**Kick-off: column palletizing robot for 25 kg bags**

Dairy powder plants still stack paper bags by hand at the end of the packing line. They want a floor-standing column robot that takes bags one at a time from the conveyor and builds the pallet. We plan 120 a year, at a middle price.

**What it must do**
- Payload: one 25 kg paper bag, about 600 x 400 mm and 140 to 250 mm thick.
- Rate: 400 bags an hour, averaged over a pallet.
- Pick-up: from a roller conveyor with 50 mm rollers at 94 mm pitch, open at one end of the rollers.
- Set-down: at any level from a 150 mm pallet deck to 1.7 m, with bag centres 0.8 to 1.7 m from the machine's axis, over 270° around it.
- The gripper comes off at an ISO 9409-1 face, so that customers can fit others.

**Where it lives**
- Floor space 1 m square. Nothing may stand or swing outside it, except on the side that faces the bag.
- Clear height 3.4 m.
- Mass up to 700 kg. The plant's forklift places it, with forks 120 x 45 mm.
- Powder dust in the air, two shifts a day. Slew and lift must be greasable with the covers on.
- Supply: three-phase 380 V, with 4.9 kW of motors in all, and air at 5 bar.

**Safety**
- Stop functions to IEC 60204-1.
- If power fails, neither the arm nor the bag may fall.

**How we make it**
We have our own fabrication, machining, painting and assembly. Suppliers within reach offer castings, forgings, gears, extrusions, sheet metal, mouldings, heat treatment and standard automation parts. The control cabinet is a separate project.

---

**What a bag at arm's length asks**

1. **Loads.** I allow 25 kg for the bag, 45 for the gripper, 35 for the forearm and 75 for upper arm and carriage: 180 kg on the lift. At full reach their moment on the column is (70 x 1.915 + 35 x 1.47 + 75 x 0.5) x 9.81 = 2.2 kN m. The gripper's path is held to 8 m/s² and the lift to 2 m/s².

**Reaching a pallet without a tail**

2. **Two arms that fold level.** A rigid sliding beam that reaches 1.7 m sticks out 0.9 m behind the axis when it places a bag at 0.8 m. The floor space allows 0.5 m. An arm that lifts by tilting would hold 70 x 9.81 x 1.7 = 1,170 N m at its shoulder all day. With upright hinges the bearings carry the weight, and the hinges' motors only accelerate. Arms of 1,020 and 895 mm reach 1,915 mm. With the elbow at 140° they come in to 665 mm.

3. **The whole column turns.** If the arm slewed on the carriage instead, the 50 kg slewing ring and its 22 kg drive would ride on the lift and add 40% to its load. The motor stands beside the column and drives a pinion round the ring, which leaves the centre free for cables.

4. **Column: 250 mm square tube, 6 mm wall.** At the top of the lift it tilts by 2.2 kN m x 2.23 m / EI, which lowers the wrist by 0.8 mm. A 150 mm tube of the same wall would give 3.9 mm, and its front wall has no room for a rack and pinion between the rails.

**Holding the arm up**

5. **Rack and pinion, with no counterweight.** A belt would put the brake on the wrong side of a part that can snap. On a rack, the motor's 16 N m brake holds 16 x 10 / 0.030 = 5.3 kN against 1.8 kN of weight. Lifting at 2 m/s² takes 180 x 11.8 = 2.1 kN, and the drive is rated at 2.86 kN, so a counterweight would only add mass to slew.

6. **Guides.** Four size 30 blocks stand 234 mm apart in height. Each sees about 2.2 / (0.234 x 2) = 4.7 kN from the weight and 1.57 / (0.18 x 2) = 4.4 kN from slewing, and is rated at 38.7. Bellows keep the powder off.

**Four drives within 4.9 kW**

7. Motors of 1.5, 2, 1 and 0.4 kW use the whole allowance.

| Axis | Needs | Has |
|---|---|---|
| Slew, 121:1 | 392 kg m² x 8 / 1.915 = 1,640 N m | 1,570 peak, 780 rated |
| Lift, 10:1 | 2.1 kN | 2.86 kN rated |
| Elbow, 81:1 | 73 kg m² x 8 / 0.895 = 653 N m | 1,029 peak, 350 rated |
| Wrist, 100:1 | 4.7 kg m² x 15 rad/s² = 70 N m | 114 rated |

The inertias of slew and elbow are estimates with a bag and the arms stretched, the same as behind the stop energies in 11. At full reach the slew's peak gives 1,570 / 392 x 1.915 = 7.7 m/s², a little under the 8 that the path allows. The wrist's inertia takes gripper and bag as flat slabs; with the fork withdrawn it about doubles, and the wrist is then turned half as hard. The slew pinion's teeth see 6.5 kN at peak, and the reducer's shaft allows 12. The elbow's cycloidal reducer carries the forearm on its own bearings: an estimated 1,130 N m of tilt, of 1,660 allowed.

**Taking a soft bag off rollers and letting it go**

8. **A fork from below.** Suction fails with its supply and drops the bag. Claws that close under the bag need room beside it, where the next bag lies. Eight 14 mm tines at 94 mm pitch pass between the rollers with 15 mm to spare on each side. To let go, the fork withdraws 470 mm under a fixed stripper plate. The price is free room behind the gripper for that stroke.

9. **A press plate holds the bag.** Four 25 mm pistons at 1.5 bar give 295 N. With friction of 0.3 the bag slips at 0.3 x (295 + 245 + 295) / 25 = 10 m/s², above the limit of 8. Each tine then bears about 70 N. At 75 N it bends by 75 x 480³ / 8EI = 2.6 mm.

10. **Air that stays shut in.** Both valves are 5/3 with a closed centre, so fork and press stop where they are when power goes. Bleed buttons vent the lines before anyone clears a jam.

**Ends of travel**

11. Slew meets polyurethane buffers at 151.5°: 585 J of the 785 J that one takes. The lift has hydraulic buffers: 127 J of 196. The gap at the elbow has room only for 70 J, and the loaded forearm brings 245 J at full speed. So beyond 110° a switch and a speed monitor hold it to 50°/s, which is 28 J. In a power cut no driver can hold it, so the elbow's motor has a spring-closed brake, as slew and lift have. Its 8 N m make 648 at the arm and stop the forearm in 245 / 648 rad, or 22°. Of the 32° before the buffer, 10 are left for the brake's delay: 70 ms at full speed. Up to 110 ms, the buffer can take what remains. The brake slows the wrist at 648 / 73 x 0.895 = 7.9 m/s²; one of 12 N m would reach 11.9, and the bag slips at 10. For the same reason the elbow's driver doesn't short its motor when the power goes.

**Cables through a turning column**

12. Fourteen lines are clamped in the base, rise through the ring, and twist over about 1.3 m. A drag chain takes the arm's lines on to the upper arm, and a conduit arches over the elbow.

**Making 120 a year**

- Base, column, arms and fork: sawn hollow section and laser-cut plate, mostly S235, welded. Castings would need patterns and the same machining. Bearing, rail and reducer seats are machined after welding, because welding pulls them.
- Foot flange, stop post, stop dog and forklift pockets: S355.
- Covers, brackets and stripper: DC01 sheet, laser-cut, and bent where needed.
- Pinions: 16MnCr5, hobbed and case-hardened. Tines: 42CrMo4, turned and hard-chromed.
- Wrist spacer, tool ring and the gripper's top and press plates: 6061, to keep the moving end light. Motor adapters: 6061, milled from plate.
- Bought: servos, reducers, slewing ring, rails, rack, cylinders, valves, buffers, bellows, chain.

**Assembly and service**

1. Weld the base. Fit buffers, switches and the slewing ring, which is bolted from below.
2. Fit rails, rack, blocks and lift buffers to the column. Lower it over two guide pins onto the ring.
3. Lower in the slew reducer with its pinion, set the backlash with the jack screw, and add the motor.
4. Bolt on the carriage and lift drive, then the dowelled upper arm and elbow drive.
5. Hang the forearm and close its drum. Fit wrist drive and valves.
6. Fit the spacer, press in the tool ring behind its screws, and add the top plate. Build the fork on the bench and hang it. Add stripper and press.
7. Fit bellows, chain, cables and cap.

Grease nipples for ring, blocks and rack are reached from outside.

**Check against the brief**

- 25 kg payload: the peak and clamp figures above cover it. Heat isn't shown yet: slew and elbow speed up at about twice their rated torque, so their r.m.s. torque over a cycle has to be worked out against 780 and 350 N m.
- Bag thickness 140 to 250 mm: met. The press plate works from 124 to 299 mm over the tines.
- 400 bags an hour: a cycle of 7.95 s, with set-down at 0.58 m, gives 453. The average over a pallet, higher layers included, is to be worked out and tested.
- Conveyor: met. The 44 mm between rollers leave 15 mm on each side of a tine and 8 beside the comb's teeth.
- Levels: met. The tines' tops run from 109 to 1,909 mm, and the fork's lowest edge comes down to 90.
- Reach and turn: met. The wrist reaches 665 to 1,915 mm over 300°, and the bag's centre lies within 30 mm of its axis.
- Tool face: met, to ISO 9409-1-80-6-M8. The spacer's bore is 62 mm, to let its screws in, and alone would leave a tool only the rim to centre on. A ring 62 mm outside and 50 inside, pressed in after the screws, gives the standard's seat. Pressing closes its bore by about 0.02 mm, so it is bored to 50.03 and ends near 50.01; H7 allows 50.000 to 50.025. The press fit's tolerance isn't in the model yet, so the bore is to be gauged after pressing. An inside puller takes it out again.
- Floor space: met, if the side that faces the bag means all that lies ahead of the axis. The stop post reaches 412 mm from the axis, and the turning foot with its jack screw 404. The folded elbow stays on the bag's side, but its drum reaches up to 0.98 m beside the line to the bag. Whether the plants can spare that width is a question that the buyer has to answer before release.
- Height: met. The cap is at 2,998 mm. The conduit's arch reaches about 3,040 at the top of the lift, and less than 100 more with the elbow folded.
- Mass: a sum over the pieces gives 587 kg, which is 77 over the budget of 510 but under 700; to be weighed.
- Forklift: met. The pockets are 154 x 74 mm inside.
- Supply: met, 380 V, 4.9 kW and 5 bar.
- Greasing with covers on: met. Three nipples for the ring, four for the blocks and one for the rack stand outside them.
- Dust, two shifts a day: bellows and a skirt cover lift and slew, but the fork's rails lie open; to be tested. The life of guides, rack and reducers at that duty has still to be calculated.
- Stop functions: a category 1 stop is provided for; to be tested with the cabinet.
- Power failure: met for the arm. The lift brake holds it three times over, and the elbow's brake stops the forearm before its buffer if it closes within 70 ms, which is to be measured. Not yet shown for the bag: whether it stays put while lift, elbow and slew brake together, and how long the shut-in air holds it, are to be tested.
- Price: not costed; our hours and the suppliers' prices for 120 a year must be added up before release.

Weak spots: in a power cut at full elbow speed the bag has next to nothing in hand. The elbow's brake slows it at 7.9 m/s² and the forearm's swing pulls at 6.0 across that: together 9.9, of the 10 at which it slips. The slew's brake closes at the same moment and can take it past 10, and the lift's, if it closes on the way up, takes weight off the bag. So the press needs more than 1.5 bar, with the tines recalculated for it; slower axes would lessen only the swing's pull, not the brakes'. Whether the bag then stays put is to be tested, and the delay of the elbow's brake with it. The wrist has neither brake nor hard stop, and relies on its driver. This stays open: it needs both, or a proof that an overrun harms neither the bag nor the hanging leads and tubes.

design.py (build123d, millimetres) builds the pieces and their assembly, and ends with product, the parts list, where each made piece names the folder of its shop programs. Its other words: bodies: what moves as one, the first standing still; joins: how the copies of a body hold; joints: a tree, each at 0 in the pose drawn; loops: pins that close a linkage; couples: gears, screws, belts and cables; followers: pushed along until they touch; cables: drawn only; order: each copy with the way it comes from, and how far; show: about six seconds of the product at work; stands: false if it is held, hung or bolted down; mounted: what a wall, door or bench holds; slings: cloth or cord fast to two bodies; yearly: how many are made in a year; spec: the ratings, loads, sizes and flows of such a product; drives: what moves each axis; tools: tool points with their payload; tolerances: datums, sizes and fits that matter, by piece. Part 1 of 5:

FILE: design.py
"""Four-axis column palletizer for 25 kg bags: slewing column, lift, elbow, wrist and a sliding fork."""

import math

from build123d import *


def circle_of(count, radius, first=0):
    """Points evenly spaced on a circle."""
    return [polar(radius, first + 360 * k / count) for k in range(count)]


def polar(radius, angle):
    return (radius * math.cos(math.radians(angle)), radius * math.sin(math.radians(angle)))


def corners(width, height, x=0, y=0):
    """The four corners of a rectangle about x, y."""
    return [(x + i * width / 2, y + j * height / 2) for i, j in ((-1, -1), (1, -1), (1, 1), (-1, 1))]


# ---------------------------------------------------------------- axes and pose
UPPER_ARM, FOREARM = 1020, 895  # slew axis to elbow, elbow to wrist
ARM_Z, ELBOW, WRIST = 1665, -81, 135  # top of the upper arm; elbow from the arm's line; wrist from the forearm's line
SLEW_SWING, ELBOW_SWING, WRIST_SWING = 150, 140, 180  # each way
WRIST_HOME = 90  # middle of the wrist's swing: the gripper's leads then hang ahead of the nose, and never wind round the spacer
LIFT_DOWN, LIFT_UP = 770, 1030
FORK_STROKE = 470
PRESS_STROKE, PRESS_UP = 175, 73

# ---------------------------------------------------------------- threads and fits
PITCH = {3: 0.5, 4: 0.7, 5: 0.8, 6: 1, 8: 1.25, 10: 1.5, 12: 1.75, 16: 2}
CORE = {3: 2.5, 4: 3.3, 5: 4.2, 6: 5, 8: 6.8, 10: 8.5, 12: 10.2, 16: 14}
CLEAR = {3: 3.4, 4: 4.5, 5: 5.5, 6: 6.6, 8: 9, 10: 11, 12: 13.5, 16: 17.5}
HEAD = {3: 5.5, 4: 7, 5: 8.5, 6: 10, 8: 13, 10: 16, 16: 24}  # ISO 4762
SINK = {6: (11, 6.5), 8: (15, 8.5), 16: (26, 17)}  # counterbore and its depth
LEAD_IN, PILOT_PLAY, RUN, WELD_GAP = 0.8, 0.06, 0.1, 0.4
DOWEL, DOWEL_SEAT = 8, 7.97  # a dowel slips into one piece and is pressed into the other
SMALL_DOWEL, SMALL_DOWEL_SEAT = 6, 5.97
SHOULDER = 3  # height of the milled edge that a rail or the rack is pushed against
GREASE_M, GREASE_TUBE = 10, 6  # M10 x 1 ports of the grease lines

# ---------------------------------------------------------------- base
FLOOR, FLOOR_T, FLOOR_R, FLOOR_CORNER, FLOOR_HOLE, FLOOR_BAY, FLOOR_BAY_W = 700, 20, 40, 120, 250, 175, 140
ANCHOR_D, ANCHORS = 18, corners(620, 420) + corners(420, 620)  # M16 anchors
KEY_HOLE = 28  # the slewing ring is bolted from below, through these holes and the bays
PEDESTAL, PEDESTAL_T, PEDESTAL_H = 300, 8, 215
PEDESTAL_WINDOW, WINDOW_R, PANEL_UP = (180, 150), 12, 105  # a straight driver reaches the harness clamp through the window
PEDESTAL_BONDS = [(y, 50) for y in (-60, 40, 65)]  # earth screws inside the front wall: to the panel, to the column, from the socket
BASE_GUSSET, BASE_GUSSET_AT, GUSSET_T = (140, 24), 130, 8  # foot and head; place on each wall
SEAT_D, SEAT_T, FACED, SEAT_BORE, SEAT_DRAINS = 506, 20, 2, 260, circle_of(4, 165, 45)
SEAT_Z = FLOOR_T + PEDESTAL_H
PANEL, PANEL_T, PANEL_SCREWS = (230, 190), 4, corners(206, 166)
SOCKET, SOCKET_CUT, SOCKET_AT = (113, 43, 29), (82, 35), [(-35, 0), (-35, -50)]  # heavy-duty connector housings, size 16B, for side-entry hoods
SOCKET_SCREWS, POWER_PINS, SIGNAL_PINS = corners(103, 32), (8, 2, 2.5), (12, 6, 1.6)  # columns, rows and diameter of the contacts
INLET_AT, INLET_D, EARTH_AT = (60, -5), 20, (60, 40)
# The dog meets a buffer 151.5 degrees from home, either way. The loaded arm brings 585 J at full speed; a buffer takes 785 J in 75 mm.
STOP_R, STOP_Z, STOP_LEAN, SLEW_BUFFER, SLEW_BUFFER_STUD = 330, 182, 22, (100, 100), (16, 30)
POST_T, POST_TOE, POST_HOLE, SHOE_L = 20, 345, 40, 24
STOP_X = (STOP_R - polar(POST_T / 2, STOP_LEAN)[1]) / math.cos(math.radians(STOP_LEAN))  # where a buffer's axis meets the post
DOG, DOG_T, DOG_L, DOG_EAR = (100, 60), 6, 188, (240, 84, 392)  # the flange's ear: width at its root and at its tip, and reach
SWITCH_D, SWITCH_L, SWITCH_NUT, SWITCH_GAP = 12, 50, (18, 6), 2  # home and limit switches
# The cam caps the dog's foot and passes over three switches outside the ring.
# Its edge is over the middle of the home switch at 0 and of a limit switch at 151 degrees, 6 mm past the range.
CAM_T, CAM_VENT, SLEW_TRIP, CAM_EDGE = 6, (30, 0), 151, math.degrees(math.asin(DOG[1] / 2 / STOP_R))
SLEW_SWITCHES = [(180 + CAM_EDGE, 1), *[(s * (SLEW_TRIP + CAM_EDGE - 180), s) for s in (1, -1)]]  # home and limits: bearing, and the side of the stand's foot
STAND_W, STAND_H, STAND_TIP, STAND_RISER, STAND_FOOT = 36, 80, 22, 45, 26
STAND_SLOT, STAND_SCREWS = (16, 12.5), [(60, -9), (60, 9)]  # the slot shifts the trip 1.4 degrees either way; two nuts set the gap
SWITCH_GLAND, HOME_GLAND, LIMIT_GLANDS = dict(m=12, flats=15, high=18, bore=4.2), (60, -55), [(-95, 30), (95, 30)]

# Slewing bearing 011.25.400 to JB/T 2300, both rings tapped, with its pinion
RING_BORE, RING_RACE, RING_H, RING_STEP, RING_BALL = 307, 400, 60, 10, 25
SLEW_MODULE, RING_TEETH, SLEW_TEETH, SLEW_BACKLASH, SLEW_RATIO = 5, 103, 17, 0.3, 20
RING_SHIFT, RING_TIP, RING_THREAD = 0.5, 528, 32
SLEW_AT, MESH_SLOT = (0, 302.4), 1  # centre distance of the shifted pair; the reducer slides in a slot to set the backlash
OUTER_BOLT_R, INNER_BOLT_R = 228.5, 171.5
RING_BOLTS, RING_THREADS = circle_of(20, OUTER_BOLT_R, 9), circle_of(20, INNER_BOLT_R, -18)
FOOT_BOLTS = [p for k, p in enumerate(RING_THREADS) if k % 5 < 3]  # the others lie under the column's corners
GUIDE_PINS, GUIDE_PIN, GUIDE_HOLE = [polar(INNER_BOLT_R, a) for a in (-36, 36)], (16, 24, 20, 34), 16.5  # in two spare threads: diameter, thread, shank, height
RING_PORTS = (45, 135)  # grease holes of the raceway, in the inner ring's bore
RING_Z = SEAT_Z + SEAT_T - FACED

# ---------------------------------------------------------------- column
FOOT_T, FOOT_R, FOOT_EAR, FOOT_SPIGOT, CABLE_BORE, DRAINS = 20, 275, 100, 3, 160, circle_of(4, 125, 45)
JACK_LUG, JACK_GAP, JACK_Z, JACK_SCREW_L = (30, 12, 16), 4, 8, 25  # its screw pushes the slew pinion into mesh
TEETH_NIPPLE, RACE_NIPPLES = polar(258, 60), [(45, 420), (-45, 420)]  # over the ring's teeth; in the column's wall
FOOT_Z = RING_Z + RING_STEP + RING_H - FOOT_SPIGOT + FOOT_T  # top of the foot flange
SKIRT_R, SKIRT_EAR, SKIRT_T, SKIRT_H, SKIRT_SEAM = 268, 70, 2, 75, 0.5  # inside radii
COLUMN, COLUMN_T, COLUMN_TOP = 250, 6, 2985  # wall and height
HALF = COLUMN / 2
COLUMN_GUSSET, COLUMN_GUSSET_AT = (50, 8, 470), 105  # foot, head, height
POCKET, POCKET_T, POCKET_L, POCKET_Z = (170, 90), 8, 105, 1195  # forklift pockets; a front one carries 3000 N at a third of its yield
HATCH, HATCH_Z, HATCH_SCREWS, COVER_T = (135, 230), 500, corners(118, 212), 2
NAMEPLATE, NAMEPLATE_T, NAMEPLATE_Z, NAMEPLATE_SCREWS = (115, 90), 1, 682, corners(103, 78)
PORT, PORT_Z, PORT_SCREWS = (84, 130), 1975, corners(68, 114)
COLUMN_BONDS = [(x, PORT_Z) for x in (-12, 12)]  # earth screws inside the wall that faces the port
HAND_HOLE, HAND_HOLES, PORT_HOLE = 85, [(0, HATCH_Z - 55), (0, HATCH_Z + 55)], 65  # behind the covers
SLEW_LEADS_Z, GROMMET_HOLE, HARNESS_HOLE = 860, 25, 46
LEAD_GLAND = dict(m=25, flats=32, high=20, bore=21)  # grips the slew motor's leads
HEAD_T, HEAD_WINDOW, CAP_T, CAP_SCREWS = 10, 170, 3, corners(204, 204)
SHELF_Z, SHELF_HOLE = 365, 28
GUARD_POSTS, GUARD_FROM, GUARD_GAP = [(-75, 275), (75, 275)], 200, 4  # under the pinion
HARNESS_CLIP, CLAMP_BAR = dict(d=32, width=20, t=2, reach=26, m=6), (25, 6)  # grips the harness under the slew: its 14 lines pack to 32
CLAMP_Z, CLAMP_BAR_L = 175, PEDESTAL - 2 * PEDESTAL_T - WELD_GAP

# Guides and rack behind the bellows
# profile rails: width, height, waist, hole pitch, hole, counterbore and depth; block height, gap, width, length, steel length, holes, thread, depth
LIFT_GUIDE = dict(w=28, h=26, waist=20.5, pitch=80, hole=9, sink=(14, 12), top=45, gap=6, block=60, long=97.4, steel=70, holes=corners(40, 40), m=8, deep=10)
FORK_GUIDE = dict(w=20, h=17.5, waist=14.6, pitch=60, hole=6, sink=(9.5, 8.5), top=30, gap=4.6, block=44, long=77.5, steel=50.5, holes=corners(32, 36), m=5, deep=6)
BLOCK_PORT, NIPPLE_HOLE, NIPPLE_STEM = (-42, 33), 10, 9  # side grease port of a lift block, along and above its rail; its nipple reaches through the cheek
RAIL_L, RAIL_Z, RAIL_Y, RAIL_PAD = 2360, 1670, 90, (35, 10, 5)  # a pad's width, the height of its seat and the width of its shoulder
RAIL_HOLES = [(0, LIFT_GUIDE["pitch"] * (k - 14.5)) for k in range(30)]
LIFT_MODULE, LIFT_TEETH, LIFT_BACKLASH, LIFT_RATIO = 2.5, 24, 0.15, 10
PINION_Z, PINION_R, TOOTH = -228, LIFT_MODULE * LIFT_TEETH / 2, math.pi * LIFT_MODULE
RACK, RACK_TEETH, RACK_HOLE_Y, RACK_PAD = 24, 256, 43, (20, 15, 5)
RACK_L, RACK_Z = RACK_TEETH * TOOTH, ARM_Z + PINION_Z - 111 * TOOTH
RACK_HOLES = [(0, RACK_L * (k + 0.5) / 16) for k in range(16)]
RACK_DOWELS, RACK_BACK = [(0, RACK_L * k / 16) for k in (1, 15)], PINION_R - LIFT_MODULE + RACK
RACK_GREASE, NOZZLE, NOZZLE_SPOUT = (18, -135), (10, 24), (4, 19, 8)  # a nipple between the arm's gussets feeds a spout 1.5 from the rack's teeth
# Past a limit switch the lift stops from full speed in 35 mm, 12 to react and 23 to brake, short of the buffer.
# Unbraked it brings 127 J down, with rotor and weight: the hydraulic buffer takes 196 J, and the blocks end 39 from the rails' ends.
BUFFER = dict(m=30, length=120, stroke=35, rod=10, nut=(36, 8))
BUFFER_BLOCK, BUFFER_X, BUFFER_Y, BUFFER_OUT = (42, 40, 25), 22, -25, 20  # the buffer's nose stands so far out of its block
ROD_GUIDE, ROD_PISTON = 8, (3, 6)  # inside a shock absorber: the rod's bush; the piston's step in diameter and its length
TRIP, OVERRUN, LIMIT_OUT, LIMIT_Y = 4, 40, 11, -35  # travel past the range to the limit switch and to the buffer; the switch's face before the wall, and its place

# ---------------------------------------------------------------- carriage; heights from the top of the upper arm
CARRIAGE_T, CARRIAGE_REBATE, CARRIAGE_LOW, CARRIAGE_HIGH = 24, 9, -310, 45
BLOCK_Y = RAIL_Y - LIFT_GUIDE["block"] / 2
CARRIAGE_RIB = (1 - BLOCK_Y, BLOCK_Y)  # the blocks on the rack's side are pushed against the rib; the other two find their own place
BLOCK_X = HALF + RAIL_PAD[1] + LIFT_GUIDE["top"]
CARRIAGE_X = BLOCK_X - CARRIAGE_REBATE
FACE_X = CARRIAGE_X + CARRIAGE_T
BLOCKS = corners(2 * RAIL_Y, 234, 0, -125)
BLOCK_SCREWS = [(y + a, z + b) for y, z in BLOCKS for a, b in LIFT_GUIDE["holes"]]
STRIKER, STRIKER_SCREWS, STRIKER_THREAD = (40, 40, 33), [(-10, 0), (10, 0)], 16
STRIKERS = [(BUFFER_Y, CARRIAGE_LOW + STRIKER[1] / 2), (BUFFER_Y, CARRIAGE_HIGH - STRIKER[1] / 2)]
STRIKER_BOLTS = [(y + a, z) for y, z in STRIKERS for a, _ in STRIKER_SCREWS]
LIFT_ENDS = (ARM_Z + CARRIAGE_LOW - LIFT_DOWN, ARM_Z + CARRIAGE_HIGH + LIFT_UP)  # the strikers' faces at the ends of the range
LIMITS = [(LIMIT_Y, LIFT_ENDS[0] - TRIP), (LIMIT_Y, LIFT_ENDS[1] + TRIP)]
CHEEK_X, CHEEK_T = HALF + 3, 3
CHEEK_SCREWS = [(FACE_X - 7.5, z) for z in (-285, -190, -64, 30)]
BLOCK_NIPPLES = [(HALF + RAIL_PAD[1] + BLOCK_PORT[1], z + BLOCK_PORT[0]) for _, z in BLOCKS[::2]]
BELLOWS_W, PLEAT, CLOTH, CUFF = 270, 25, 1.5, (10, 20)  # cuffs on the column and on the carriage
# A fold holds 50 of cloth on all three sides. Lower: 56 folds, 2800 flat, for 210 to 2010. Upper: 58 folds, 2900 flat, for 245 to 2045. A run into a buffer adds 75 either way.
UPPER_PLEATS, LOWER_PLEATS = [32] * 12 + [24] * 14 + [17] * 32, [24] * 2 + [9] * 28 + [17] * 12 + [34] * 14  # relative pitches, from below
CUFF_Y = (-85, 0, 85)
CUFF_SCREWS = [(y, z) for z in (CARRIAGE_LOW + CUFF[1] / 2, CARRIAGE_HIGH - CUFF[1] / 2) for y in CUFF_Y]

# ---------------------------------------------------------------- servos and planetary reducers
SERVO, SERVO_PILOT, SERVO_SHAFT, SERVO_FLANGE_T = 130, (110, 5), (22, 55), 14  # 130 frame
SERVO_SCREWS = circle_of(4, 72.5, 45)
SLEW_SERVO, LIFT_SERVO, ELBOW_SERVO = (185, 48), (190, 48), (140, 38)  # body, with its brake, and encoder cap
SERVO_CAP, SOCKET_D, SOCKET_OUT, PLUG_OUT, PLUG_TAIL = 92, 24, 20, 32, 38
TIE_SCREWS, CAP_HOLES, SOCKET_HEADS, RATING_PLATE = corners(60, 110), corners(64, 64), corners(25, 25), (32, 56, 0.5)
SMALL_SERVO, SMALL_SERVO_L, SMALL_PILOT, SMALL_SHAFT, SMALL_SCREWS = 60, 118, (50, 3), (14, 30), circle_of(4, 35, 45)  # 60 frame
SMALL_SERVO_PARTS = [(0, 20), (21, 64), (86, 32)]  # end shield, stator and encoder cap, with a seam between each
# Shaft-output reducers: flange and its thickness, length, square housing, pilot and its length, screws, shaft, DIN 6885 key, length of the pinion
# Slew, at the drive's peak: 6.5 kN on the teeth of the 12 kN that its bearings allow; 34 MPa of bending and 21 of shear in the shaft, 98 MPa on the key.
SLEW_GEARBOX = dict(flange=(142, 18), length=88, square=130, nose=(130, 18), screws=circle_of(4, 82.5, 45), m=10, shaft=40, key=(12, 8, 56), face=60)
# Lift, at the drive's peak: 5 kN on the teeth of the 6.7 kN allowed, 97 MPa on the key.
LIFT_GEARBOX = dict(flange=(115, 15), length=63, square=None, nose=(80, 10), screws=circle_of(4, 65, 45), m=8, shaft=32, key=(10, 8, 40), face=44)
GEARBOX_BODY, GEARBOX_COLLAR, ADAPTER_SCREWS = 104, 3, circle_of(4, 44)
ADAPTER_T, ADAPTER_FRONT, ADAPTER_BACK, ADAPTER_BORE, ADAPTER_CORNER = 20, 3, 6, 60, 8
KEY_SEAT, KEYWAY, WASHER, END_THREAD = 5, 3.3, (50, 5), (10, 22)  # a key's depth in shaft and hub; the end washer and its screw's thread

# ---------------------------------------------------------------- upper arm
ROOT, ROOT_T, ROOT_Z, ROOT_R = (232, 174), 18, -76, 6
ROOT_BOLTS = [(y, -4 - 24 * k) for y in (-90, 90) for k in range(7)]
ROOT_DOWELS, DOWEL_ZONE = [(y, -112) for y in (-106, 106)], 0.03  # the position tolerance of their holes
ARM, ARM_T, ARM_X = (120, 100), 5, FACE_X + ROOT_T
ARM_GUSSET = [(0, 0), (0, -60), (77, -60), (537, -4), (537, 0)]
ARM_GUSSET_HOLES = [((24, -28), 30), ((82, -26), 30), ((143, -24), 28), ((199, -21), 20)]
RIB_X, RIB_TIP, RIB_Z = 752, 5, (-24, -86)
DRUM_D, DRUM_T, ELBOW_DRUM_H = 194, 5, 108
DISC_D = DRUM_D - 2 * DRUM_T - WELD_GAP
DISC_T, SKIM, PROUD = 20, 1, 2  # both discs; the depth of the reducer's seat, which is milled after welding
ELBOW_ADAPTER_T, NECK, NECK_SEAT, NECK_THREAD, MOTOR_BORE = 12, (110, 14), 4, 10, 70  # the adapter's flange and neck
MOTOR_RING, MOTOR_RECESS, NECK_RING, NECK_REBATE = (110, 2), (115.4, 1.5), (105, 2), (104.6, 1.5)  # O-rings and their seats
GREASE_PORTS = circle_of(2, 86, 150)  # in line in both discs; the drum, seal-welded to them, is the reducer's grease room
CONDUIT_D, GLAND_M, GLAND_H, ARM_GLAND_X, FORE_GLAND_X, CONDUIT_TOP = 42, 36, 35, 766, 213, 325
LEAD_PLATE, LEAD_PLATE_T, LEAD_PLATE_X, LEAD_PLATE_SCREWS, LEAD_HOLE = (64, 64), 3, 872, corners(50, 50), 40
LIFT_LEADS_X = 560
ARM_BONDS, FORE_BONDS = [(ARM_GLAND_X + 7, y) for y in (-7, 7)], [(FORE_GLAND_X - 9, 8)]  # earth screws, reached through the glands' holes

# Cycloidal reducer, size 42N
# Its bearings allow 1660 N m of tilt: forearm, gripper and bag ask 810 at rest and 1130 with lift and slew speeding up.
RV_FLANGE, RV_BODY, RV_OUTPUT, RV_RATIO, RV_RING = (159, 12), (131, 40), (110, 10), 81, (127, 2)
RV_SCREWS, HUB_BOLTS, HUB_DOWEL = circle_of(16, 72.5, 11.25), circle_of(9, 42, 20), (42, 0)
DRUM_END = -ELBOW_DRUM_H - PROUD
RV_Z, RV_SEAT = DRUM_END + SKIM, RV_FLANGE[0] + 1
HUB_Z = RV_Z - RV_FLANGE[1] - RV_OUTPUT[1]
# A wedge under the upper arm meets a buffer on the forearm's rib at 142 degrees either way; both are welded down over their whole foot
# The drive's peak presses with 9 kN and a blow with 18 kN: 54 MPa at the rib's foot, 16 at the wedge's, 100 in the brace that carries the rib to the side walls.
ELBOW_STOP, ELBOW_STOP_IN, ELBOW_STOP_LEAN = 35, 104, 178 - ELBOW_SWING  # the wedge's square bar; its inner face; its ends
STOP_RIB, STOP_RIB_T, STOP_BRACE = [(75, 0), (180, 0), (132, 36), (100, 36), (100, 12), (75, 12)], 20, 35
ELBOW_BUFFER, ELBOW_BUFFER_STUD, ELBOW_BUFFER_AT = (30, 40), (8, 9), (115, 21)
# The gap between the arms has no room for a buffer of 245 J, the loaded forearm at full speed.
# So beyond 110 degrees a cam covers a switch, and the speed is held to 50 degrees a second: 28 J, of the buffer's 70.
# A forearm that comes in faster is braked, and stands by 126 degrees
# In a power cut the motor's own brake, 648 N m at the arm, stops it from full speed in 22 degrees and its delay
ELBOW_SLOW, ELBOW_CAM, ELBOW_CAM_R, ELBOW_CAM_ARC = 110, 10, 87, 42  # the cam's width and height, radius and length
ELBOW_SWITCH_AT, ELBOW_SWITCH_L, ELBOW_SWITCH_D = -35, 50, 8  # its bearing from the forearm's line

# ---------------------------------------------------------------- drag chain 35 x 75 and its brackets
LINK, LINK_H, LINK_W, LINK_IN, LINK_PIN, LINK_BAR = 66, 54, 96, 76, 16, (16, 6)
CHAIN_Y, CHAIN_START, CHAIN_LEAN, CHAIN_LINKS = -212, (-8, 1566), 10, (10, 9, 8)  # links going up, over and down
CHAIN_ANGLES = [90 + CHAIN_LEAN] * CHAIN_LINKS[0] + [90 + CHAIN_LEAN - (180 + CHAIN_LEAN) * (k + 1) / (CHAIN_LINKS[1] + 1) for k in range(CHAIN_LINKS[1])] + [-90] * CHAIN_LINKS[2]
CHAIN_PINS = [tuple(CHAIN_START[i] + sum(polar(LINK, a)[i] for a in CHAIN_ANGLES[:k]) for i in (0, 1)) for k in range(len(CHAIN_ANGLES) + 1)]
CHAIN_X = CHAIN_PINS[-1][0]
BRACKET_T, BRACKET_R, BRACKET_IN, BRACKET_FOOT, BRACKET_Y, BRACKET_SCREW_X = 3, 3, LINK_H + 1, 24, -267, 45
COLUMN_BRACKET = dict(depth=-BRACKET_Y - HALF, high=105, top=1540, screws=(12, 93), m=6, rear=False)
ARM_BRACKET = dict(depth=-BRACKET_Y - ARM[0] / 2, high=80, top=10, screws=(10, 48), m=5, rear=True)  # the chain's moving end is screwed through both legs
CHAIN_SCREWS = [(y, down) for y in (-40, 40) for down in (14, 34)]  # across the chain, and below the bracket's rim
COLUMN_HARNESS_Z, ARM_HARNESS_Z = 1468, -42

# ---------------------------------------------------------------- forearm; x from the elbow
FORE, FORE_T, FORE_Z, FORE_END, NOSE_T, NOSE_W = (150, 100), 4, -142, 962, 12, 146
FORE_LOW = FORE_Z - FORE[1]
FORE_START, FORE_DRUM_D = -78, 140  # the drum is a sleeve through both walls, and the way to the hub's bolts
FORE_DISC_D = FORE_DRUM_D - 2 * DRUM_T - WELD_GAP
FORE_RIB, FORE_RIB_T, FORE_RIB_Y = [(-65, 0), (10, -16), (600, -3), (600, 0)], 6, 68  # one under each side wall
HUB_T, HUB_BOSS, HUB_RECESS, HUB_BORE = 24, (150, 13), 2, 40  # recess and bore
DRUM_RING, DRUM_RING_T, DRUM_SCREWS = 104, 5, circle_of(4, 58.5, 45)
WRIST_RING, WRIST_RING_T, WRIST_HOLE = 126, 14, 96
# Flange-output planetary reducer, size 90: ISO 9409-1-50-7-M6 output
WRIST_FLANGE, WRIST_BODY, WRIST_NOSE, WRIST_OUTPUT, WRIST_RATIO = (118, 7), (95, 84), (90, 21), (63, 6), 100
WRIST_SCREWS, (SPACER_DOWEL, *SPACER_SCREWS) = circle_of(8, 54.5, 22.5), circle_of(8, 25)
WRIST_Z = FORE_LOW - PROUD
OUTPUT_Z = WRIST_Z - WRIST_FLANGE[1] - WRIST_NOSE[1] - WRIST_OUTPUT[1]
BOX, BOX_T, BOX_X, CLEAT, CLEAT_X = (180, 124, 40), 2, 680, 12, 80
MANIFOLD, MANIFOLD_SCREWS, VALVE_X = (76, 58, 20), corners(64, 44), 13
VALVE, VALVE_SCREWS, VALVE_PORTS, COIL = (22, 67, 35), [(-8, -24), (8, 24)], [(0, -11), (0, 11)], 51  # 5/3 valves, G1/4 frame
BLEED, BLEED_BOSS, BLEED_BUTTON = (16, 24), (12, 15), (8, 20)  # residual-pressure valve in each cylinder line: diameters, and height or reach
AIR_HOLE_X, BOX_HOLE_X = 545, 735
FORE_DRAINS = [(x, 0) for x in (FORE_GLAND_X, AIR_HOLE_X, BOX_HOLE_X)]  # under the openings in the top
DISTRIBUTOR, DISTRIBUTOR_X, DISTRIBUTOR_SCREWS, DISTRIBUTOR_GLAND = (30, 116, 28), 637, [(8, -50), (8, 50)], (14, 12)  # sealed; its sockets face the box's open end
M8_SOCKETS, M8_PLUG = [(13 * (3.5 - k), 20) for k in range(8)], (10, 30, 7)  # a plug's diameter, length and thread
LEAD_CLIP, FORE_CLIP, HEAD_CLIP = dict(d=8, width=12, t=1, reach=11, m=4), (552, 34), (90, -234)  # grip the four switch leads at both ends of their free length

# ---------------------------------------------------------------- gripper; x along the tines, heights from the top plate's upper face
SPACER_D, SPACER_L, SPACER_BORE, SPACER_HOLE, SPACER_WEB, SPACER_RECESS = 104, 74, 62, 25, 12, 3
# Tool flange: flat face, 100 h8 rim, six M8 and 8 H7 pin hole of ISO 9409-1-80-6-M8. The bore is a way for the driver; a ring, pressed in after the screws, gives the 50 H7 seat
TOOL_RIM, TOOL_RECESS, TOOL_BOLTS, TOOL_DOWEL = (100, 6), 2, circle_of(6, 40, 30), (40, 0)
TOOL_RING = (SPACER_BORE + 0.03, 50, 10)  # outside, for a press fit in the spacer; bore once pressed in, for which it is bored to 50.03; length
SPACER_SEAT, TOOL_SEAT = WRIST_OUTPUT[0] + PILOT_PLAY, TOOL_RIM[0] + PILOT_PLAY  # bored recesses for the two standard flanges, with room for the dowel beside each
PLATE_X, PLATE_W, PLATE_T, PLATE_R = (-295, 105), 500, 12, 4
PLATE_WINDOW, PLATE_WINDOW_R, PLATE_WINDOWS = (140, 140), 25, [(5, -145), (5, 145)]
BEAM_Y, FORK_BLOCK_X, PACKER = 170, (-222, -120), (180, 44, 13)
FORK_BLOCKS = [(x, s * BEAM_Y) for s in (-1, 1) for x in FORK_BLOCK_X]
PACKER_X = sum(FORK_BLOCK_X) / 2
PACKER_HOLES = [(x - PACKER_X + b, a) for x in FORK_BLOCK_X for a, b in FORK_GUIDE["holes"]]
FORK_BLOCK_SCREWS = [(PACKER_X + x, s * BEAM_Y + y) for s in (-1, 1) for x, y in PACKER_HOLES]
TUBE, TUBE_T, TUBE_CAP_T = 40, 2, 2
FORK_PAD, FORK_RAIL_Z = (25, 8, 4), -PLATE_T - PACKER[2] - FORK_GUIDE["top"]  # a strip on each beam, milled after welding, is the rail's seat
BEAM_X, BEAM_Z = (-280, 414), FORK_RAIL_Z - FORK_PAD[1]
BEAM_MID, BEAM_L = sum(BEAM_X) / 2, BEAM_X[1] - BEAM_X[0] - 2 * TUBE_CAP_T
FORK_RAIL_L, FORK_RAIL_HOLES = 700, [FORK_GUIDE["pitch"] * (k - 5.5) for k in range(12)]
BEAM_SLEEVE, VENT = 8, 3  # sleeves keep the rail's bolts from crushing the beam; vents let the air out in welding
POST_X, POST_L, BAR_H, FORK_W = BEAM_X[0] + TUBE / 2, 249, 30, 682
BAR_Z, CROSSBAR_L, TINE_BAR_L = BEAM_Z - TUBE - POST_L, 2 * BEAM_Y - TUBE, FORK_W - 2 * TUBE_CAP_T
TINES, TINE_PITCH, TINE_D, TINE_L, TINE_Z, TINE_NOSE = 8, 94, 14, 480, -441, 5
TINE_SEAT, TINE_PLAY, TINE_SHANK, TINE_THREAD, TINE_WASHER = 12, 0.03, 14, 12, (17, 3)  # a screw from behind draws each tine into the comb
TINE_Y = [TINE_PITCH * (k - (TINES - 1) / 2) for k in range(TINES)]
ARCH_Y, ARCH_R, ARCH_Z = [y + TINE_PITCH / 2 for y in TINE_Y[:-1]], 33, -429  # the arches clear the conveyor's rollers
COMB_T, COMB_LOW, COMB_RIB = 15, -453, (20, 47, 3)  # a tapered rib stands behind each tooth: depth at its top, height, depth at its tip
COMB_X = POST_X + TUBE / 2 - COMB_T
STRIPPER_X, STRIPPER_T, STRIPPER_Z = -232, 3, (-431, -199)
HANGER_Y, HANGER_L, HANGER_FLANGE, HANGER_FLANGE_T, HANGER_SCREWS = 222, 312, (86, 50), 8, [(-33, 0), (33, 0)]
HANGER_X = STRIPPER_X - TUBE / 2
HANGER_BOLTS = [(HANGER_X + x, s * HANGER_Y) for s in (-1, 1) for x, _ in HANGER_SCREWS]
# Magnetically coupled rodless cylinder, 32 bore: its coupling holds 588 N against a thrust of 402, and its piston stays 5 short of either cap
SLIDER, BARREL_D, END_CAP, CYLINDER_M, CYLINDER_NOSE, CYLINDER_NUT, SPARE_STROKE = (80, 60), 33.6, (36, 65), 26, 22, (32, 8), 5
SHIM, SHIMS = (37, 26.2, 1), 4  # one to seven rings take up the welded length between the tabs
BARREL_X = (BEAM_X[0], BEAM_X[1] - SHIMS * SHIM[2])
# The slider floats between two yokes, which push it only along the barrel
SLIDER_FLOAT, YOKE, YOKE_T, YOKE_SLOT, YOKE_LEG, YOKE_THREAD = 2, (90, 88), 20, 40, 32.5, 20
CYLINDER_Z, SLIDER_X = -PLATE_T - SLIDER_FLOAT - SLIDER[1] / 2, BARREL_X[0] + END_CAP[1] + SPARE_STROKE + SLIDER[0] / 2
YOKE_X = SLIDER[0] / 2 + RUN / 2
YOKE_SCREWS = corners(2 * YOKE_X + YOKE_T, 2 * YOKE_LEG, SLIDER_X)
# A shock absorber in each yoke ends the stroke, on a pad of the crossbar: the fork brings 3 J and its cylinder 5, of the 20 that it takes
ABSORBER, ABSORBER_Z, STOP_PAD, STOP_PAD_T = dict(m=14, length=68, stroke=12, rod=5, nut=(19, 6)), -87, 32, 5
FORK_STOPS = (BEAM_X[0] + TUBE + STOP_PAD_T, BEAM_X[1] - TUBE - STOP_PAD_T - FORK_STROKE)
TAB, TAB_T, TAB_UP, TAB_SLOT = (50, 62), 6, 17, 27.5  # the slot lets the barrel line up with its slider, and come out sideways
FORK_SWITCHES, FORK_SWITCH_D, FORK_SWITCH_L = [(POST_X, 90), (BEAM_X[1] - TUBE / 2 - FORK_STROKE, 90)], 8, 70
# On their lower pair of holes the plate comes down to 124 over the tines; on the upper pair to 84, for flat bags of 105
TWIN, TWIN_R, TWIN_TOP, TWIN_ROD, TWIN_RODS, TWIN_FOOT, TWIN_SCREW_X, TWIN_DROP = (80, 30, 217), 3, 100, 12, 15, 12, 33, 40
TWIN_SEAT, TWIN_THREAD = 5, 18  # a milled notch in the top plate sets each square; its two M6 hold 36 N m, and the bag asks 16
TWIN_BORE, TWIN_PISTON, TWIN_ROD_L, REEDS = 25, 10, 219, [(0, 85), (0, -90)]  # the switches report "up" and "no bag"
TWIN_Y, TWIN_PORTS, PRESS_SCREW_X = (PLATE_W + TWIN[1]) / 2 - TWIN_SEAT, (80, -90), 28
PRESS_Z = TWIN_TOP - TWIN[2] - 1 - PRESS_UP - TWIN_FOOT
PRESS_PLATE, PRESS_T, PRESS_R = (310, 580), 5, 8
PRESS_HOLES, PRESS_HOLE_D = [(x, y) for x in (-72, 72) for y in (-165, 0, 165)], 115
PRESS_SCREWS = [(x, s * TWIN_Y) for s in (-1, 1) for x in (-PRESS_SCREW_X, PRESS_SCREW_X)]
G18, M5, REGULATOR = 9.73, 5, (16, 38)  # air ports; the press's regulator

UP = (Align.CENTER, Align.CENTER, Align.MIN)
DOWN = (Align.CENTER, Align.CENTER, Align.MAX)


# ================================================================ frames and features
def level(z):
    """A face that looks up."""
    return Pos(0, 0, z)


def under(z):
    """A face that looks down; its y runs backward."""
    return Pos(0, 0, z) * Rot(180, 0, 0)


def wall(angle, distance):
    """An upright face that looks toward that angle; its y is the height."""
    return Rot(0, 0, angle) * Plane.YZ.offset(distance).location


def spots(face, points):
    return [face * Pos(*p) for p in points]


def inside(face, points, thick, turn=0):
    """The same places on the far side of a wall."""
    return [p * level(-thick) * Rot(0, 180, 0) * Rot(0, 0, turn) for p in spots(face, points)]


def moved(points, x=0, y=0):
    return [(a + x, b + y) for a, b in points]


def holes(face, points, d, depth):
    with Locations(*spots(face, points)):
        Cylinder(d / 2, depth, align=DOWN, mode=Mode.SUBTRACT)


def blind_threads(face, points, m, depth):
    holes(face, points, m, depth)
    holes(face, points, CORE[m], depth + 3 * PITCH[m])


def counterbores(face, points, m, depth):
    holes(face, points, CLEAR[m], depth)
    holes(face, points, *SINK[m])


def pilot_bore(face, point, d, depth):
    holes(face, [point], d, depth)
    with Locations(face * Pos(*point)):
        Cone(d / 2 - LEAD_IN, d / 2 + LEAD_IN, 2 * LEAD_IN, align=DOWN, mode=Mode.SUBTRACT)


def window(face, size, depth, radius=WINDOW_R):
    with BuildSketch(face) as opening:
        RectangleRounded(*size, radius)
    extrude(opening.sketch, amount=-depth, mode=Mode.SUBTRACT)


def box_section(plane, width, height, thick):
    """Cold-formed hollow section, EN 10219."""
    with BuildSketch(plane) as section:
        RectangleRounded(width, height, 2 * thick)
        RectangleRounded(width - 2 * thick, height - 2 * thick, thick, mode=Mode.SUBTRACT)
    return section.sketch


def turned(points):
    """The half section of a round piece about z."""
    with BuildSketch(Plane.XZ) as section:
        Polygon(*points, align=None)
    return section.sketch


def gear_outline(module, teeth, backlash, shift=0, tip=None):
    """Involute teeth of 20 degrees, the first on +x."""
    pitch, thick = module * teeth / 2, module * (math.pi / 2 + 2 * shift * math.tan(math.radians(20))) - backlash
    base, tip, root = pitch * math.cos(math.radians(20)), tip or pitch + module, pitch - (1.25 - shift) * module
    involute = lambda r: math.degrees(math.tan(a := math.acos(min(base / r, 1))) - a)
    half = lambda r: math.degrees(thick / (2 * pitch)) + involute(pitch) - involute(r)
    start = max(base, root)
    radii = [start + (tip - start) * (k / 5) ** 1.5 for k in range(6)]
    edges = []
    for a in (360 * k / teeth for k in range(teeth)):
        for side in (-1, 1):
            flank = [polar(r, a + side * half(r)) for r in radii]
            edges.append(Edge.make_spline([Vector(p) for p in flank]) if root < base else Edge.make_three_point_arc(flank[0], flank[3], flank[5]))
            if root < base:
                edges.append(Edge.make_line(polar(root, a + side * half(root)), flank[0]))
        edges.append(Edge.make_three_point_arc(polar(tip, a - half(tip)), polar(tip, a), polar(tip, a + half(tip))))
        edges.append(Edge.make_three_point_arc(polar(root, a + half(root)), polar(root, a + 180 / teeth), polar(root, a + 360 / teeth - half(root))))
    return Face(Wire(edges))


def teardrop(big, small):
    """The outline round the slewing ring and its pinion."""
    lean = math.degrees(math.asin((big - small) / SLEW_AT[1]))
    a, b = polar(big, lean), moved([polar(small, lean)], *SLEW_AT)[0]
    with BuildSketch() as outline:
        with BuildLine():
            Line(a, b)
            ThreePointArc(b, (0, SLEW_AT[1] + small), (-b[0], b[1]))
            Line((-b[0], b[1]), (-a[0], a[1]))
            ThreePointArc((-a[0], a[1]), (0, -big), a)
        make_face()
    return outline.sketch


def cover_plate(size, thick, screws, m, radius=5):
    with BuildPart() as plate:
        with BuildSketch():
            RectangleRounded(*size, radius)
        extrude(amount=thick)
        holes(level(thick), screws, CLEAR[m], thick)
    return plate.part


def flat(points, thick):
    with BuildPart() as plate:
        with BuildSketch():
            Polygon(*points, align=None)
        extrude(amount=thick, dir=(0, 0, 1))
    return plate.part


def square_tube(length, height=TUBE, vented=False):
    with BuildPart() as tube:
        extrude(box_section(Plane.XY, TUBE, height, TUBE_T), amount=length)
        if vented:
            holes(wall(270, height / 2), [(0, length / 2)], VENT, TUBE_T)
    return tube.part


# ================================================================ base
STANDS = [Rot(0, 0, bearing) * Pos(STOP_R, 0, FLOOR_T) * Rot(0, 0, 90 * side) for bearing, side in SLEW_SWITCHES]


def make_floor_plate():
    with BuildPart() as plate:
        with BuildSketch() as outline:
            Rectangle(FLOOR, FLOOR)
            chamfer(outline.vertices(), FLOOR_CORNER)
            fillet(outline.vertices(), FLOOR_R)
            with PolarLocations(FLOOR / 2, 3, 90, 270):
                RectangleRounded(2 * FLOOR_BAY, FLOOR_BAY_W, FLOOR_R, mode=Mode.SUBTRACT)
            Circle(FLOOR_HOLE / 2, mode=Mode.SUBTRACT)
        extrude(amount=FLOOR_T)
        holes(level(FLOOR_T), ANCHORS, ANCHOR_D, FLOOR_T)
        holes(level(FLOOR_T), RING_BOLTS, KEY_HOLE, FLOOR_T)
        for stand in STANDS:
            holes(stand, STAND_SCREWS, 6, FLOOR_T)
    return plate.part


def make_pedestal():
    back = wall(180, PEDESTAL / 2) * Pos(0, PANEL_UP)
    with BuildPart() as tube:
        extrude(box_section(Plane.XY, PEDESTAL, PEDESTAL, PEDESTAL_T), amount=PEDESTAL_H)
        window(back, PEDESTAL_WINDOW, PEDESTAL_T)
        holes(back, PANEL_SCREWS, 6, PEDESTAL_T)
        holes(wall(0, PEDESTAL / 2), PEDESTAL_BONDS, 6, PEDESTAL_T)
        holes(wall(0, PEDESTAL / 2), LIMIT_GLANDS, SWITCH_GLAND["m"], PEDESTAL_T)
    return tube.part


def make_base_gusset():
    return flat([(0, 0), (BASE_GUSSET[0], 0), (BASE_GUSSET[0], 2 * GUSSET_T), (BASE_GUSSET[1], PEDESTAL_H), (0, PEDESTAL_H)], GUSSET_T)


def make_ring_seat():
    top = level(SEAT_T)
    with BuildPart() as seat:
        Cylinder(SEAT_D / 2, SEAT_T - FACED, align=UP)
        Cylinder(RING_RACE / 2, SEAT_T, align=UP)  # centres the outer ring
        chamfer(seat.edges().group_by(Axis.Z)[-1], LEAD_IN)
        holes(top, [(0, 0)], SEAT_BORE, SEAT_T)
        holes(top, RING_BOLTS, CLEAR[16], SEAT_T)
        holes(top, SEAT_DRAINS, CLEAR[6], SEAT_T)
    return seat.part


def make_stop_post():
    """A fin between floor plate, pedestal and ring seat; x from the slew axis, y from the floor plate."""
    reach, height = STOP_X + 0.6 * SLEW_BUFFER[0], STOP_Z - FLOOR_T
    with BuildPart() as post:
        add(flat([(PEDESTAL / 2, 0), (POST_TOE, 0), (reach, height - 0.6 * SLEW_BUFFER[0]), (reach, PEDESTAL_H), (PEDESTAL / 2, PEDESTAL_H)], POST_T))
        holes(level(POST_T), [(STOP_X, height)], POST_HOLE, POST_T)  # room for the buffers' studs
    return post.part


def make_buffer_shoe():
    """Sets a buffer square to the dog."""
    with BuildPart() as shoe:
        Cylinder(SLEW_BUFFER[0] / 2, 2 * SHOE_L)
        split(bisect_by=Plane(Rot(0, STOP_LEAN, 0)))
        holes(level(SHOE_L), [(0, 0)], SLEW_BUFFER_STUD[0], 2 * SHOE_L)
    return shoe.part


def stud_buffer(size, stud_size):
    with BuildPart() as buffer:
        Cylinder(size[0] / 2, size[1], align=UP)
        fillet(buffer.edges().group_by(Axis.Z)[-1], size[0] / 10)
        Cylinder(stud_size[0] / 2, stud_size[1], align=DOWN)
    return buffer.part


def make_connector_panel():
    top = level(PANEL_T)
    with BuildPart() as panel:
        add(cover_plate(PANEL, PANEL_T, PANEL_SCREWS, 6))
        for at in SOCKET_AT:
            window(top * Pos(*at), SOCKET_CUT, PANEL_T, 2)
            holes(top, moved(SOCKET_SCREWS, *at), 4, PANEL_T)
        holes(top, [INLET_AT], INLET_D, PANEL_T)
        holes(top, [EARTH_AT], 6, PANEL_T)
        holes(top, [HOME_GLAND], SWITCH_GLAND["m"], PANEL_T)
    return panel.part


def heavy_socket(columns, rows, d, pins=False):
    """The robot is the load: the power insert has the pins, and the live cable has the finger-safe contacts."""
    with BuildPart() as socket:
        add(cover_plate(SOCKET[:2], 4, SOCKET_SCREWS, 4, 4))
        with BuildSketch():
            RectangleRounded(SOCKET[0] - 20, SOCKET[1], 4)
        extrude(amount=SOCKET[2])
        window(level(SOCKET[2]), (SOCKET_CUT[0], SOCKET_CUT[1] - 1), 12, 3)
        with Locations(level(SOCKET[2] - 12)), GridLocations(60 / columns, 28 / rows, columns, rows):
            if pins:
                Cylinder(d / 2, 10, align=UP)
            else:
                Cylinder(d / 2, 8, align=DOWN, mode=Mode.SUBTRACT)
        Box(SOCKET_CUT[0] - 4, SOCKET_CUT[1] - 3, 12, align=DOWN)
    return socket.part


def make_air_inlet():
    with BuildPart() as inlet:
        with BuildSketch():
            RegularPolygon(12, 6, major_radius=False)
        extrude(amount=7)
        Cylinder(9, 20, align=UP)
        Cylinder(INLET_D / 2, 20, align=DOWN)
        holes(level(20), [(0, 0)], 10.2, 40)
    return inlet.part


def sleeve(outer, bore, length):
    with BuildPart() as ring:
        Cylinder(outer / 2, length, align=UP)
        holes(level(length), [(0, 0)], bore, length)
    return ring.part


def washer(outer, m, thick):
    return sleeve(outer, m + 0.4, thick)


def make_earth_lug():
    """Its barrel points along +y."""
    with BuildPart() as lug:
        add(washer(11, 6, 1))
        with Locations((0, 4, 0)):
            Box(6, 9, 1, align=(Align.CENTER, Align.MIN, Align.MIN))
        with Locations(wall(90, 11) * Pos(0, 3.2)):
            Cylinder(3, 9, align=UP)
    return lug.part


def barrel_switch(d, length):
    """Inductive switch; it senses at z = 0."""
    with BuildPart() as switch:
        Cylinder(d / 2, length, align=DOWN)
        chamfer(switch.edges().filter_by(GeomType.CIRCLE), 0.5)
    return switch.part


def make_switch_stand():
    """A Z of bent strip; y is the height, and the switch stands on x = 0."""
    t, toe = BRACKET_T, STAND_RISER + STAND_FOOT
    points = [(-STAND_TIP, STAND_H), (-STAND_TIP, STAND_H - t), (STAND_RISER - t, STAND_H - t), (STAND_RISER - t, 0), (toe, 0), (toe, t), (STAND_RISER, t), (STAND_RISER, STAND_H)]
    floor = Rot(-90, 0, 0)
    with BuildPart() as stand:
        extrude(bent_section(points, (3, 7), (2, 6)), amount=STAND_W / 2, both=True)
        with BuildSketch(floor * level(STAND_H)):
            SlotCenterToCenter(*STAND_SLOT)
        extrude(amount=-t, mode=Mode.SUBTRACT)
        holes(floor * level(t), STAND_SCREWS, CLEAR[6], t)
    return stand.part


def race_profile(side):
    """The ball row between the rings of the slewing bearing, as a ridge on the inner one."""
    r, z, ball = RING_RACE / 2 + side * RUN / 2, (RING_H + RING_STEP) / 2, RING_BALL / 2
    return [(r, z - ball), (r + ball, z), (r, z + ball)]


def make_outer_ring():
    r = RING_RACE / 2 + RUN / 2
    with BuildPart() as ring:
        extrude(gear_outline(SLEW_MODULE, RING_TEETH, 0, RING_SHIFT, RING_TIP / 2), amount=RING_H, dir=(0, 0, 1))
        revolve(turned([(0, 0), (r, 0), *race_profile(1), (r, RING_H), (0, RING_H)]), Axis.Z, mode=Mode.SUBTRACT)
        holes(under(0), RING_BOLTS, 16, RING_THREAD)
    return ring.part


RING_GREASE = [wall(a + 180, -RING_BORE / 2) * Pos(0, (RING_H + RING_STEP) / 2) for a in RING_PORTS]


def make_inner_ring():
    r, bore, top = RING_RACE / 2 - RUN / 2, RING_BORE / 2, RING_H + RING_STEP
    with BuildPart() as ring:
        revolve(turned([(bore, RING_STEP), (r, RING_STEP), *race_profile(-1), (r, top), (bore + LEAD_IN, top), (bore, top - LEAD_IN)]), Axis.Z)
        holes(level(top), RING_THREADS, 16, RING_THREAD)
        for port in RING_GREASE:
            holes(port * level(1), [(0, 0)], 16, 1)
            holes(port, [(0, 0)], GREASE_M, 8)
    return ring.part


def make_guide_pin():
    d, thread, shank, height = GUIDE_PIN
    with BuildPart() as pin:
        revolve(turned([(0, -thread), (d / 2, -thread), (d / 2, shank), (0.3 * d, height), (0, height)]), Axis.Z)
        with BuildSketch(level(height)):
            RegularPolygon(3, 6, major_radius=False)
        extrude(amount=-8, mode=Mode.SUBTRACT)
    return pin.part


# ================================================================ column
def foot_outline():
    root, tip, reach = DOG_EAR
    with BuildSketch() as outline:
        add(teardrop(FOOT_R, FOOT_EAR))
        start = -math.sqrt(FOOT_R ** 2 - (root / 2) ** 2) + 1
        Polygon((start, root / 2), (-reach, tip / 2), (-reach, -tip / 2), (start, -root / 2), align=None)
        fillet(outline.vertices().group_by(Axis.X)[0], WINDOW_R)
    return outline.sketch


def make_foot_flange():
    top, spigot, seat = level(FOOT_T), RING_BORE / 2 - RUN / 2, RING_RACE / 2 + 2
    with BuildPart() as flange:
        extrude(foot_outline(), amount=FOOT_T)
        revolve(turned([(spigot - LEAD_IN, 0), (seat, 0), (seat, FOOT_SPIGOT), (spigot, FOOT_SPIGOT), (spigot, LEAD_IN)]), Axis.Z, mode=Mode.SUBTRACT)  # seat of the inner ring
        with BuildSketch(Pos(*SLEW_AT)):
            SlotCenterToCenter(MESH_SLOT, SLEW_GEARBOX["nose"][0], rotation=90)
        extrude(amount=FOOT_T, mode=Mode.SUBTRACT)
        chamfer(flange.faces().sort_by(Axis.Z)[-1].inner_wires()[0].edges(), LEAD_IN)
        holes(top, [(0, 0)], CABLE_BORE, FOOT_T)
        holes(top, FOOT_BOLTS, CLEAR[16], FOOT_T)
        holes(top, GUIDE_PINS, GUIDE_HOLE, FOOT_T)
        holes(top, DRAINS, CLEAR[6], FOOT_T)
        holes(top, [TEETH_NIPPLE], 6, FOOT_T)
        blind_threads(under(0), [(x, -y) for x, y in GUARD_POSTS], 6, 12)
        holes(top, moved(SLEW_GEARBOX["screws"], *SLEW_AT), SLEW_GEARBOX["m"], FOOT_T)
    return flange.part


def make_jack_lug():
    with BuildPart() as lug:
        Box(*JACK_LUG, align=(Align.CENTER, Align.MIN, Align.MIN))
        holes(wall(90, JACK_LUG[1]), [(0, JACK_Z)], 6, JACK_LUG[1])
    return lug.part


def make_gear_skirt():
    with BuildPart() as skirt:
        extrude(teardrop(SKIRT_R + SKIRT_T, SKIRT_EAR + SKIRT_T), amount=SKIRT_H)
        extrude(teardrop(SKIRT_R, SKIRT_EAR), amount=SKIRT_H, mode=Mode.SUBTRACT)
        lean = math.degrees(math.asin((SKIRT_R - SKIRT_EAR) / SLEW_AT[1]))
        with Locations(Pos(0, SLEW_AT[1] / 2) * Rot(0, 0, lean) * Pos((SKIRT_R + SKIRT_EAR) / 2, 0)):
            Box(8 * SKIRT_T, SKIRT_SEAM, SKIRT_H, align=UP, mode=Mode.SUBTRACT)
    return skirt.part

def make_pinion_guard():
    with BuildPart() as guard:
        with BuildSketch():
            add(teardrop(SKIRT_R + SKIRT_T, SKIRT_EAR + SKIRT_T))
            with Locations((0, GUARD_FROM)):
                Rectangle(2 * FOOT_R, FOOT_R, align=(Align.CENTER, Align.MIN), mode=Mode.INTERSECT)
            Circle(SEAT_D / 2 + GUARD_GAP, mode=Mode.SUBTRACT)
        extrude(amount=COVER_T)
        holes(level(COVER_T), GUARD_POSTS, CLEAR[6], COVER_T)
    return guard.part


def make_clamp_bar():
    with BuildPart() as bar:
        Box(CLAMP_BAR_L, *CLAMP_BAR, align=DOWN)
        holes(level(0), [(HARNESS_CLIP["reach"], 0)], 6, CLAMP_BAR[1])
    return bar.part


def p_clip(d, width, t, reach, m):
    """z = 0 is the face that it is screwed to; what it holds runs along y."""
    with BuildPart() as clip:
        with BuildSketch(Plane.XZ):
            with Locations((0, d / 2 + t)):
                Circle(d / 2 + t)
            Rectangle(reach + width / 2, 1.5 * t, align=Align.MIN)
            with Locations((0, d / 2 + t)):
                Circle(d / 2, mode=Mode.SUBTRACT)
        extrude(amount=width / 2, both=True)
        holes(level(1.5 * t), [(reach, 0)], CLEAR[m], 1.5 * t)
    return clip.part


def make_switch_cam():
    with BuildPart() as cam:
        with BuildSketch():
            RectangleRounded(*DOG, 2 * DOG_T)
        extrude(amount=CAM_T)
        holes(level(CAM_T), [CAM_VENT], CAM_T, CAM_T)
    return cam.part


def make_stop_dog():
    with BuildPart() as dog:
        extrude(box_section(Plane.XY, *DOG, DOG_T), amount=DOG_L)
    return dog.part


def bracket_screws(bracket, x):
    low = bracket["top"] - bracket["high"]
    return [(x + s * BRACKET_SCREW_X, low + z) for s in (-1, 1) for z in bracket["screws"]]


# The column's walls: the way each looks, its openings (places, diameter) and its threads (places, size)
COLUMN_WALLS = {
    180: ([(HAND_HOLES, HAND_HOLE)], [(moved(HATCH_SCREWS, 0, HATCH_Z), 5), (moved(NAMEPLATE_SCREWS, 0, NAMEPLATE_Z), 3)]),
    90: ([], [(COLUMN_BONDS, 6)]),
    270: ([([(0, PORT_Z)], PORT_HOLE), ([(CHAIN_START[0], COLUMN_HARNESS_Z)], HARNESS_HOLE)], [(moved(PORT_SCREWS, 0, PORT_Z), 5), (bracket_screws(COLUMN_BRACKET, CHAIN_START[0]), COLUMN_BRACKET["m"])]),
}


def make_column_tube():
    with BuildPart() as tube:
        extrude(box_section(Plane.XY.offset(FOOT_Z), COLUMN, COLUMN, COLUMN_T), amount=COLUMN_TOP - FOOT_Z)
        for angle, (openings, threads) in COLUMN_WALLS.items():
            for points, d in openings + threads:
                holes(wall(angle, HALF), points, d, COLUMN_T)
        holes(wall(0, HALF), LIMITS, SWITCH_D, COLUMN_T)
        holes(wall(90, HALF), [(0, SLEW_LEADS_Z)], LEAD_GLAND["m"], COLUMN_T)
        holes(wall(90, HALF), RACE_NIPPLES, GREASE_M, COLUMN_T)
    return tube.part


def make_column_gusset():
    foot, head, height = COLUMN_GUSSET
    return flat([(0, 0), (foot, 0), (head, height), (0, height)], GUSSET_T)


def make_lifting_pocket():
    with BuildPart() as pocket:
        extrude(box_section(Plane.XY, *POCKET, POCKET_T), amount=POCKET_L)
    return pocket.part


def shouldered_pad(pad, datum, start, end):
    """A flat bar along y with a milled seat; the face of its shoulder is x = -datum."""
    width, height, shoulder = pad
    with BuildPart() as bar:
        with Locations((-datum - shoulder, start)):
            Box(width, end - start, height, align=Align.MIN)
            Box(shoulder, end - start, height + SHOULDER, align=Align.MIN)
    return bar.part


def make_rail_pad():
    with BuildPart() as pad:
        add(shouldered_pad(RAIL_PAD, LIFT_GUIDE["w"] / 2, -RAIL_L / 2, RAIL_L / 2))
        holes(level(RAIL_PAD[1]), RAIL_HOLES, 8, RAIL_PAD[1])
    return pad.part


def make_rack_pad():
    with BuildPart() as pad:
        add(shouldered_pad(RACK_PAD, RACK_BACK - RACK_HOLE_Y, 0, RACK_L))
        holes(level(RACK_PAD[1]), RACK_HOLES, 6, RACK_PAD[1])
        holes(level(RACK_PAD[1]), RACK_DOWELS, SMALL_DOWEL_SEAT, RACK_PAD[1])
    return pad.part


def make_buffer_block():
    with BuildPart() as block:
        Box(*BUFFER_BLOCK, align=(Align.MIN, Align.CENTER, Align.MIN))
        holes(level(BUFFER_BLOCK[2]), [(BUFFER_X, 0)], BUFFER["m"], BUFFER_BLOCK[2])
    return block.part
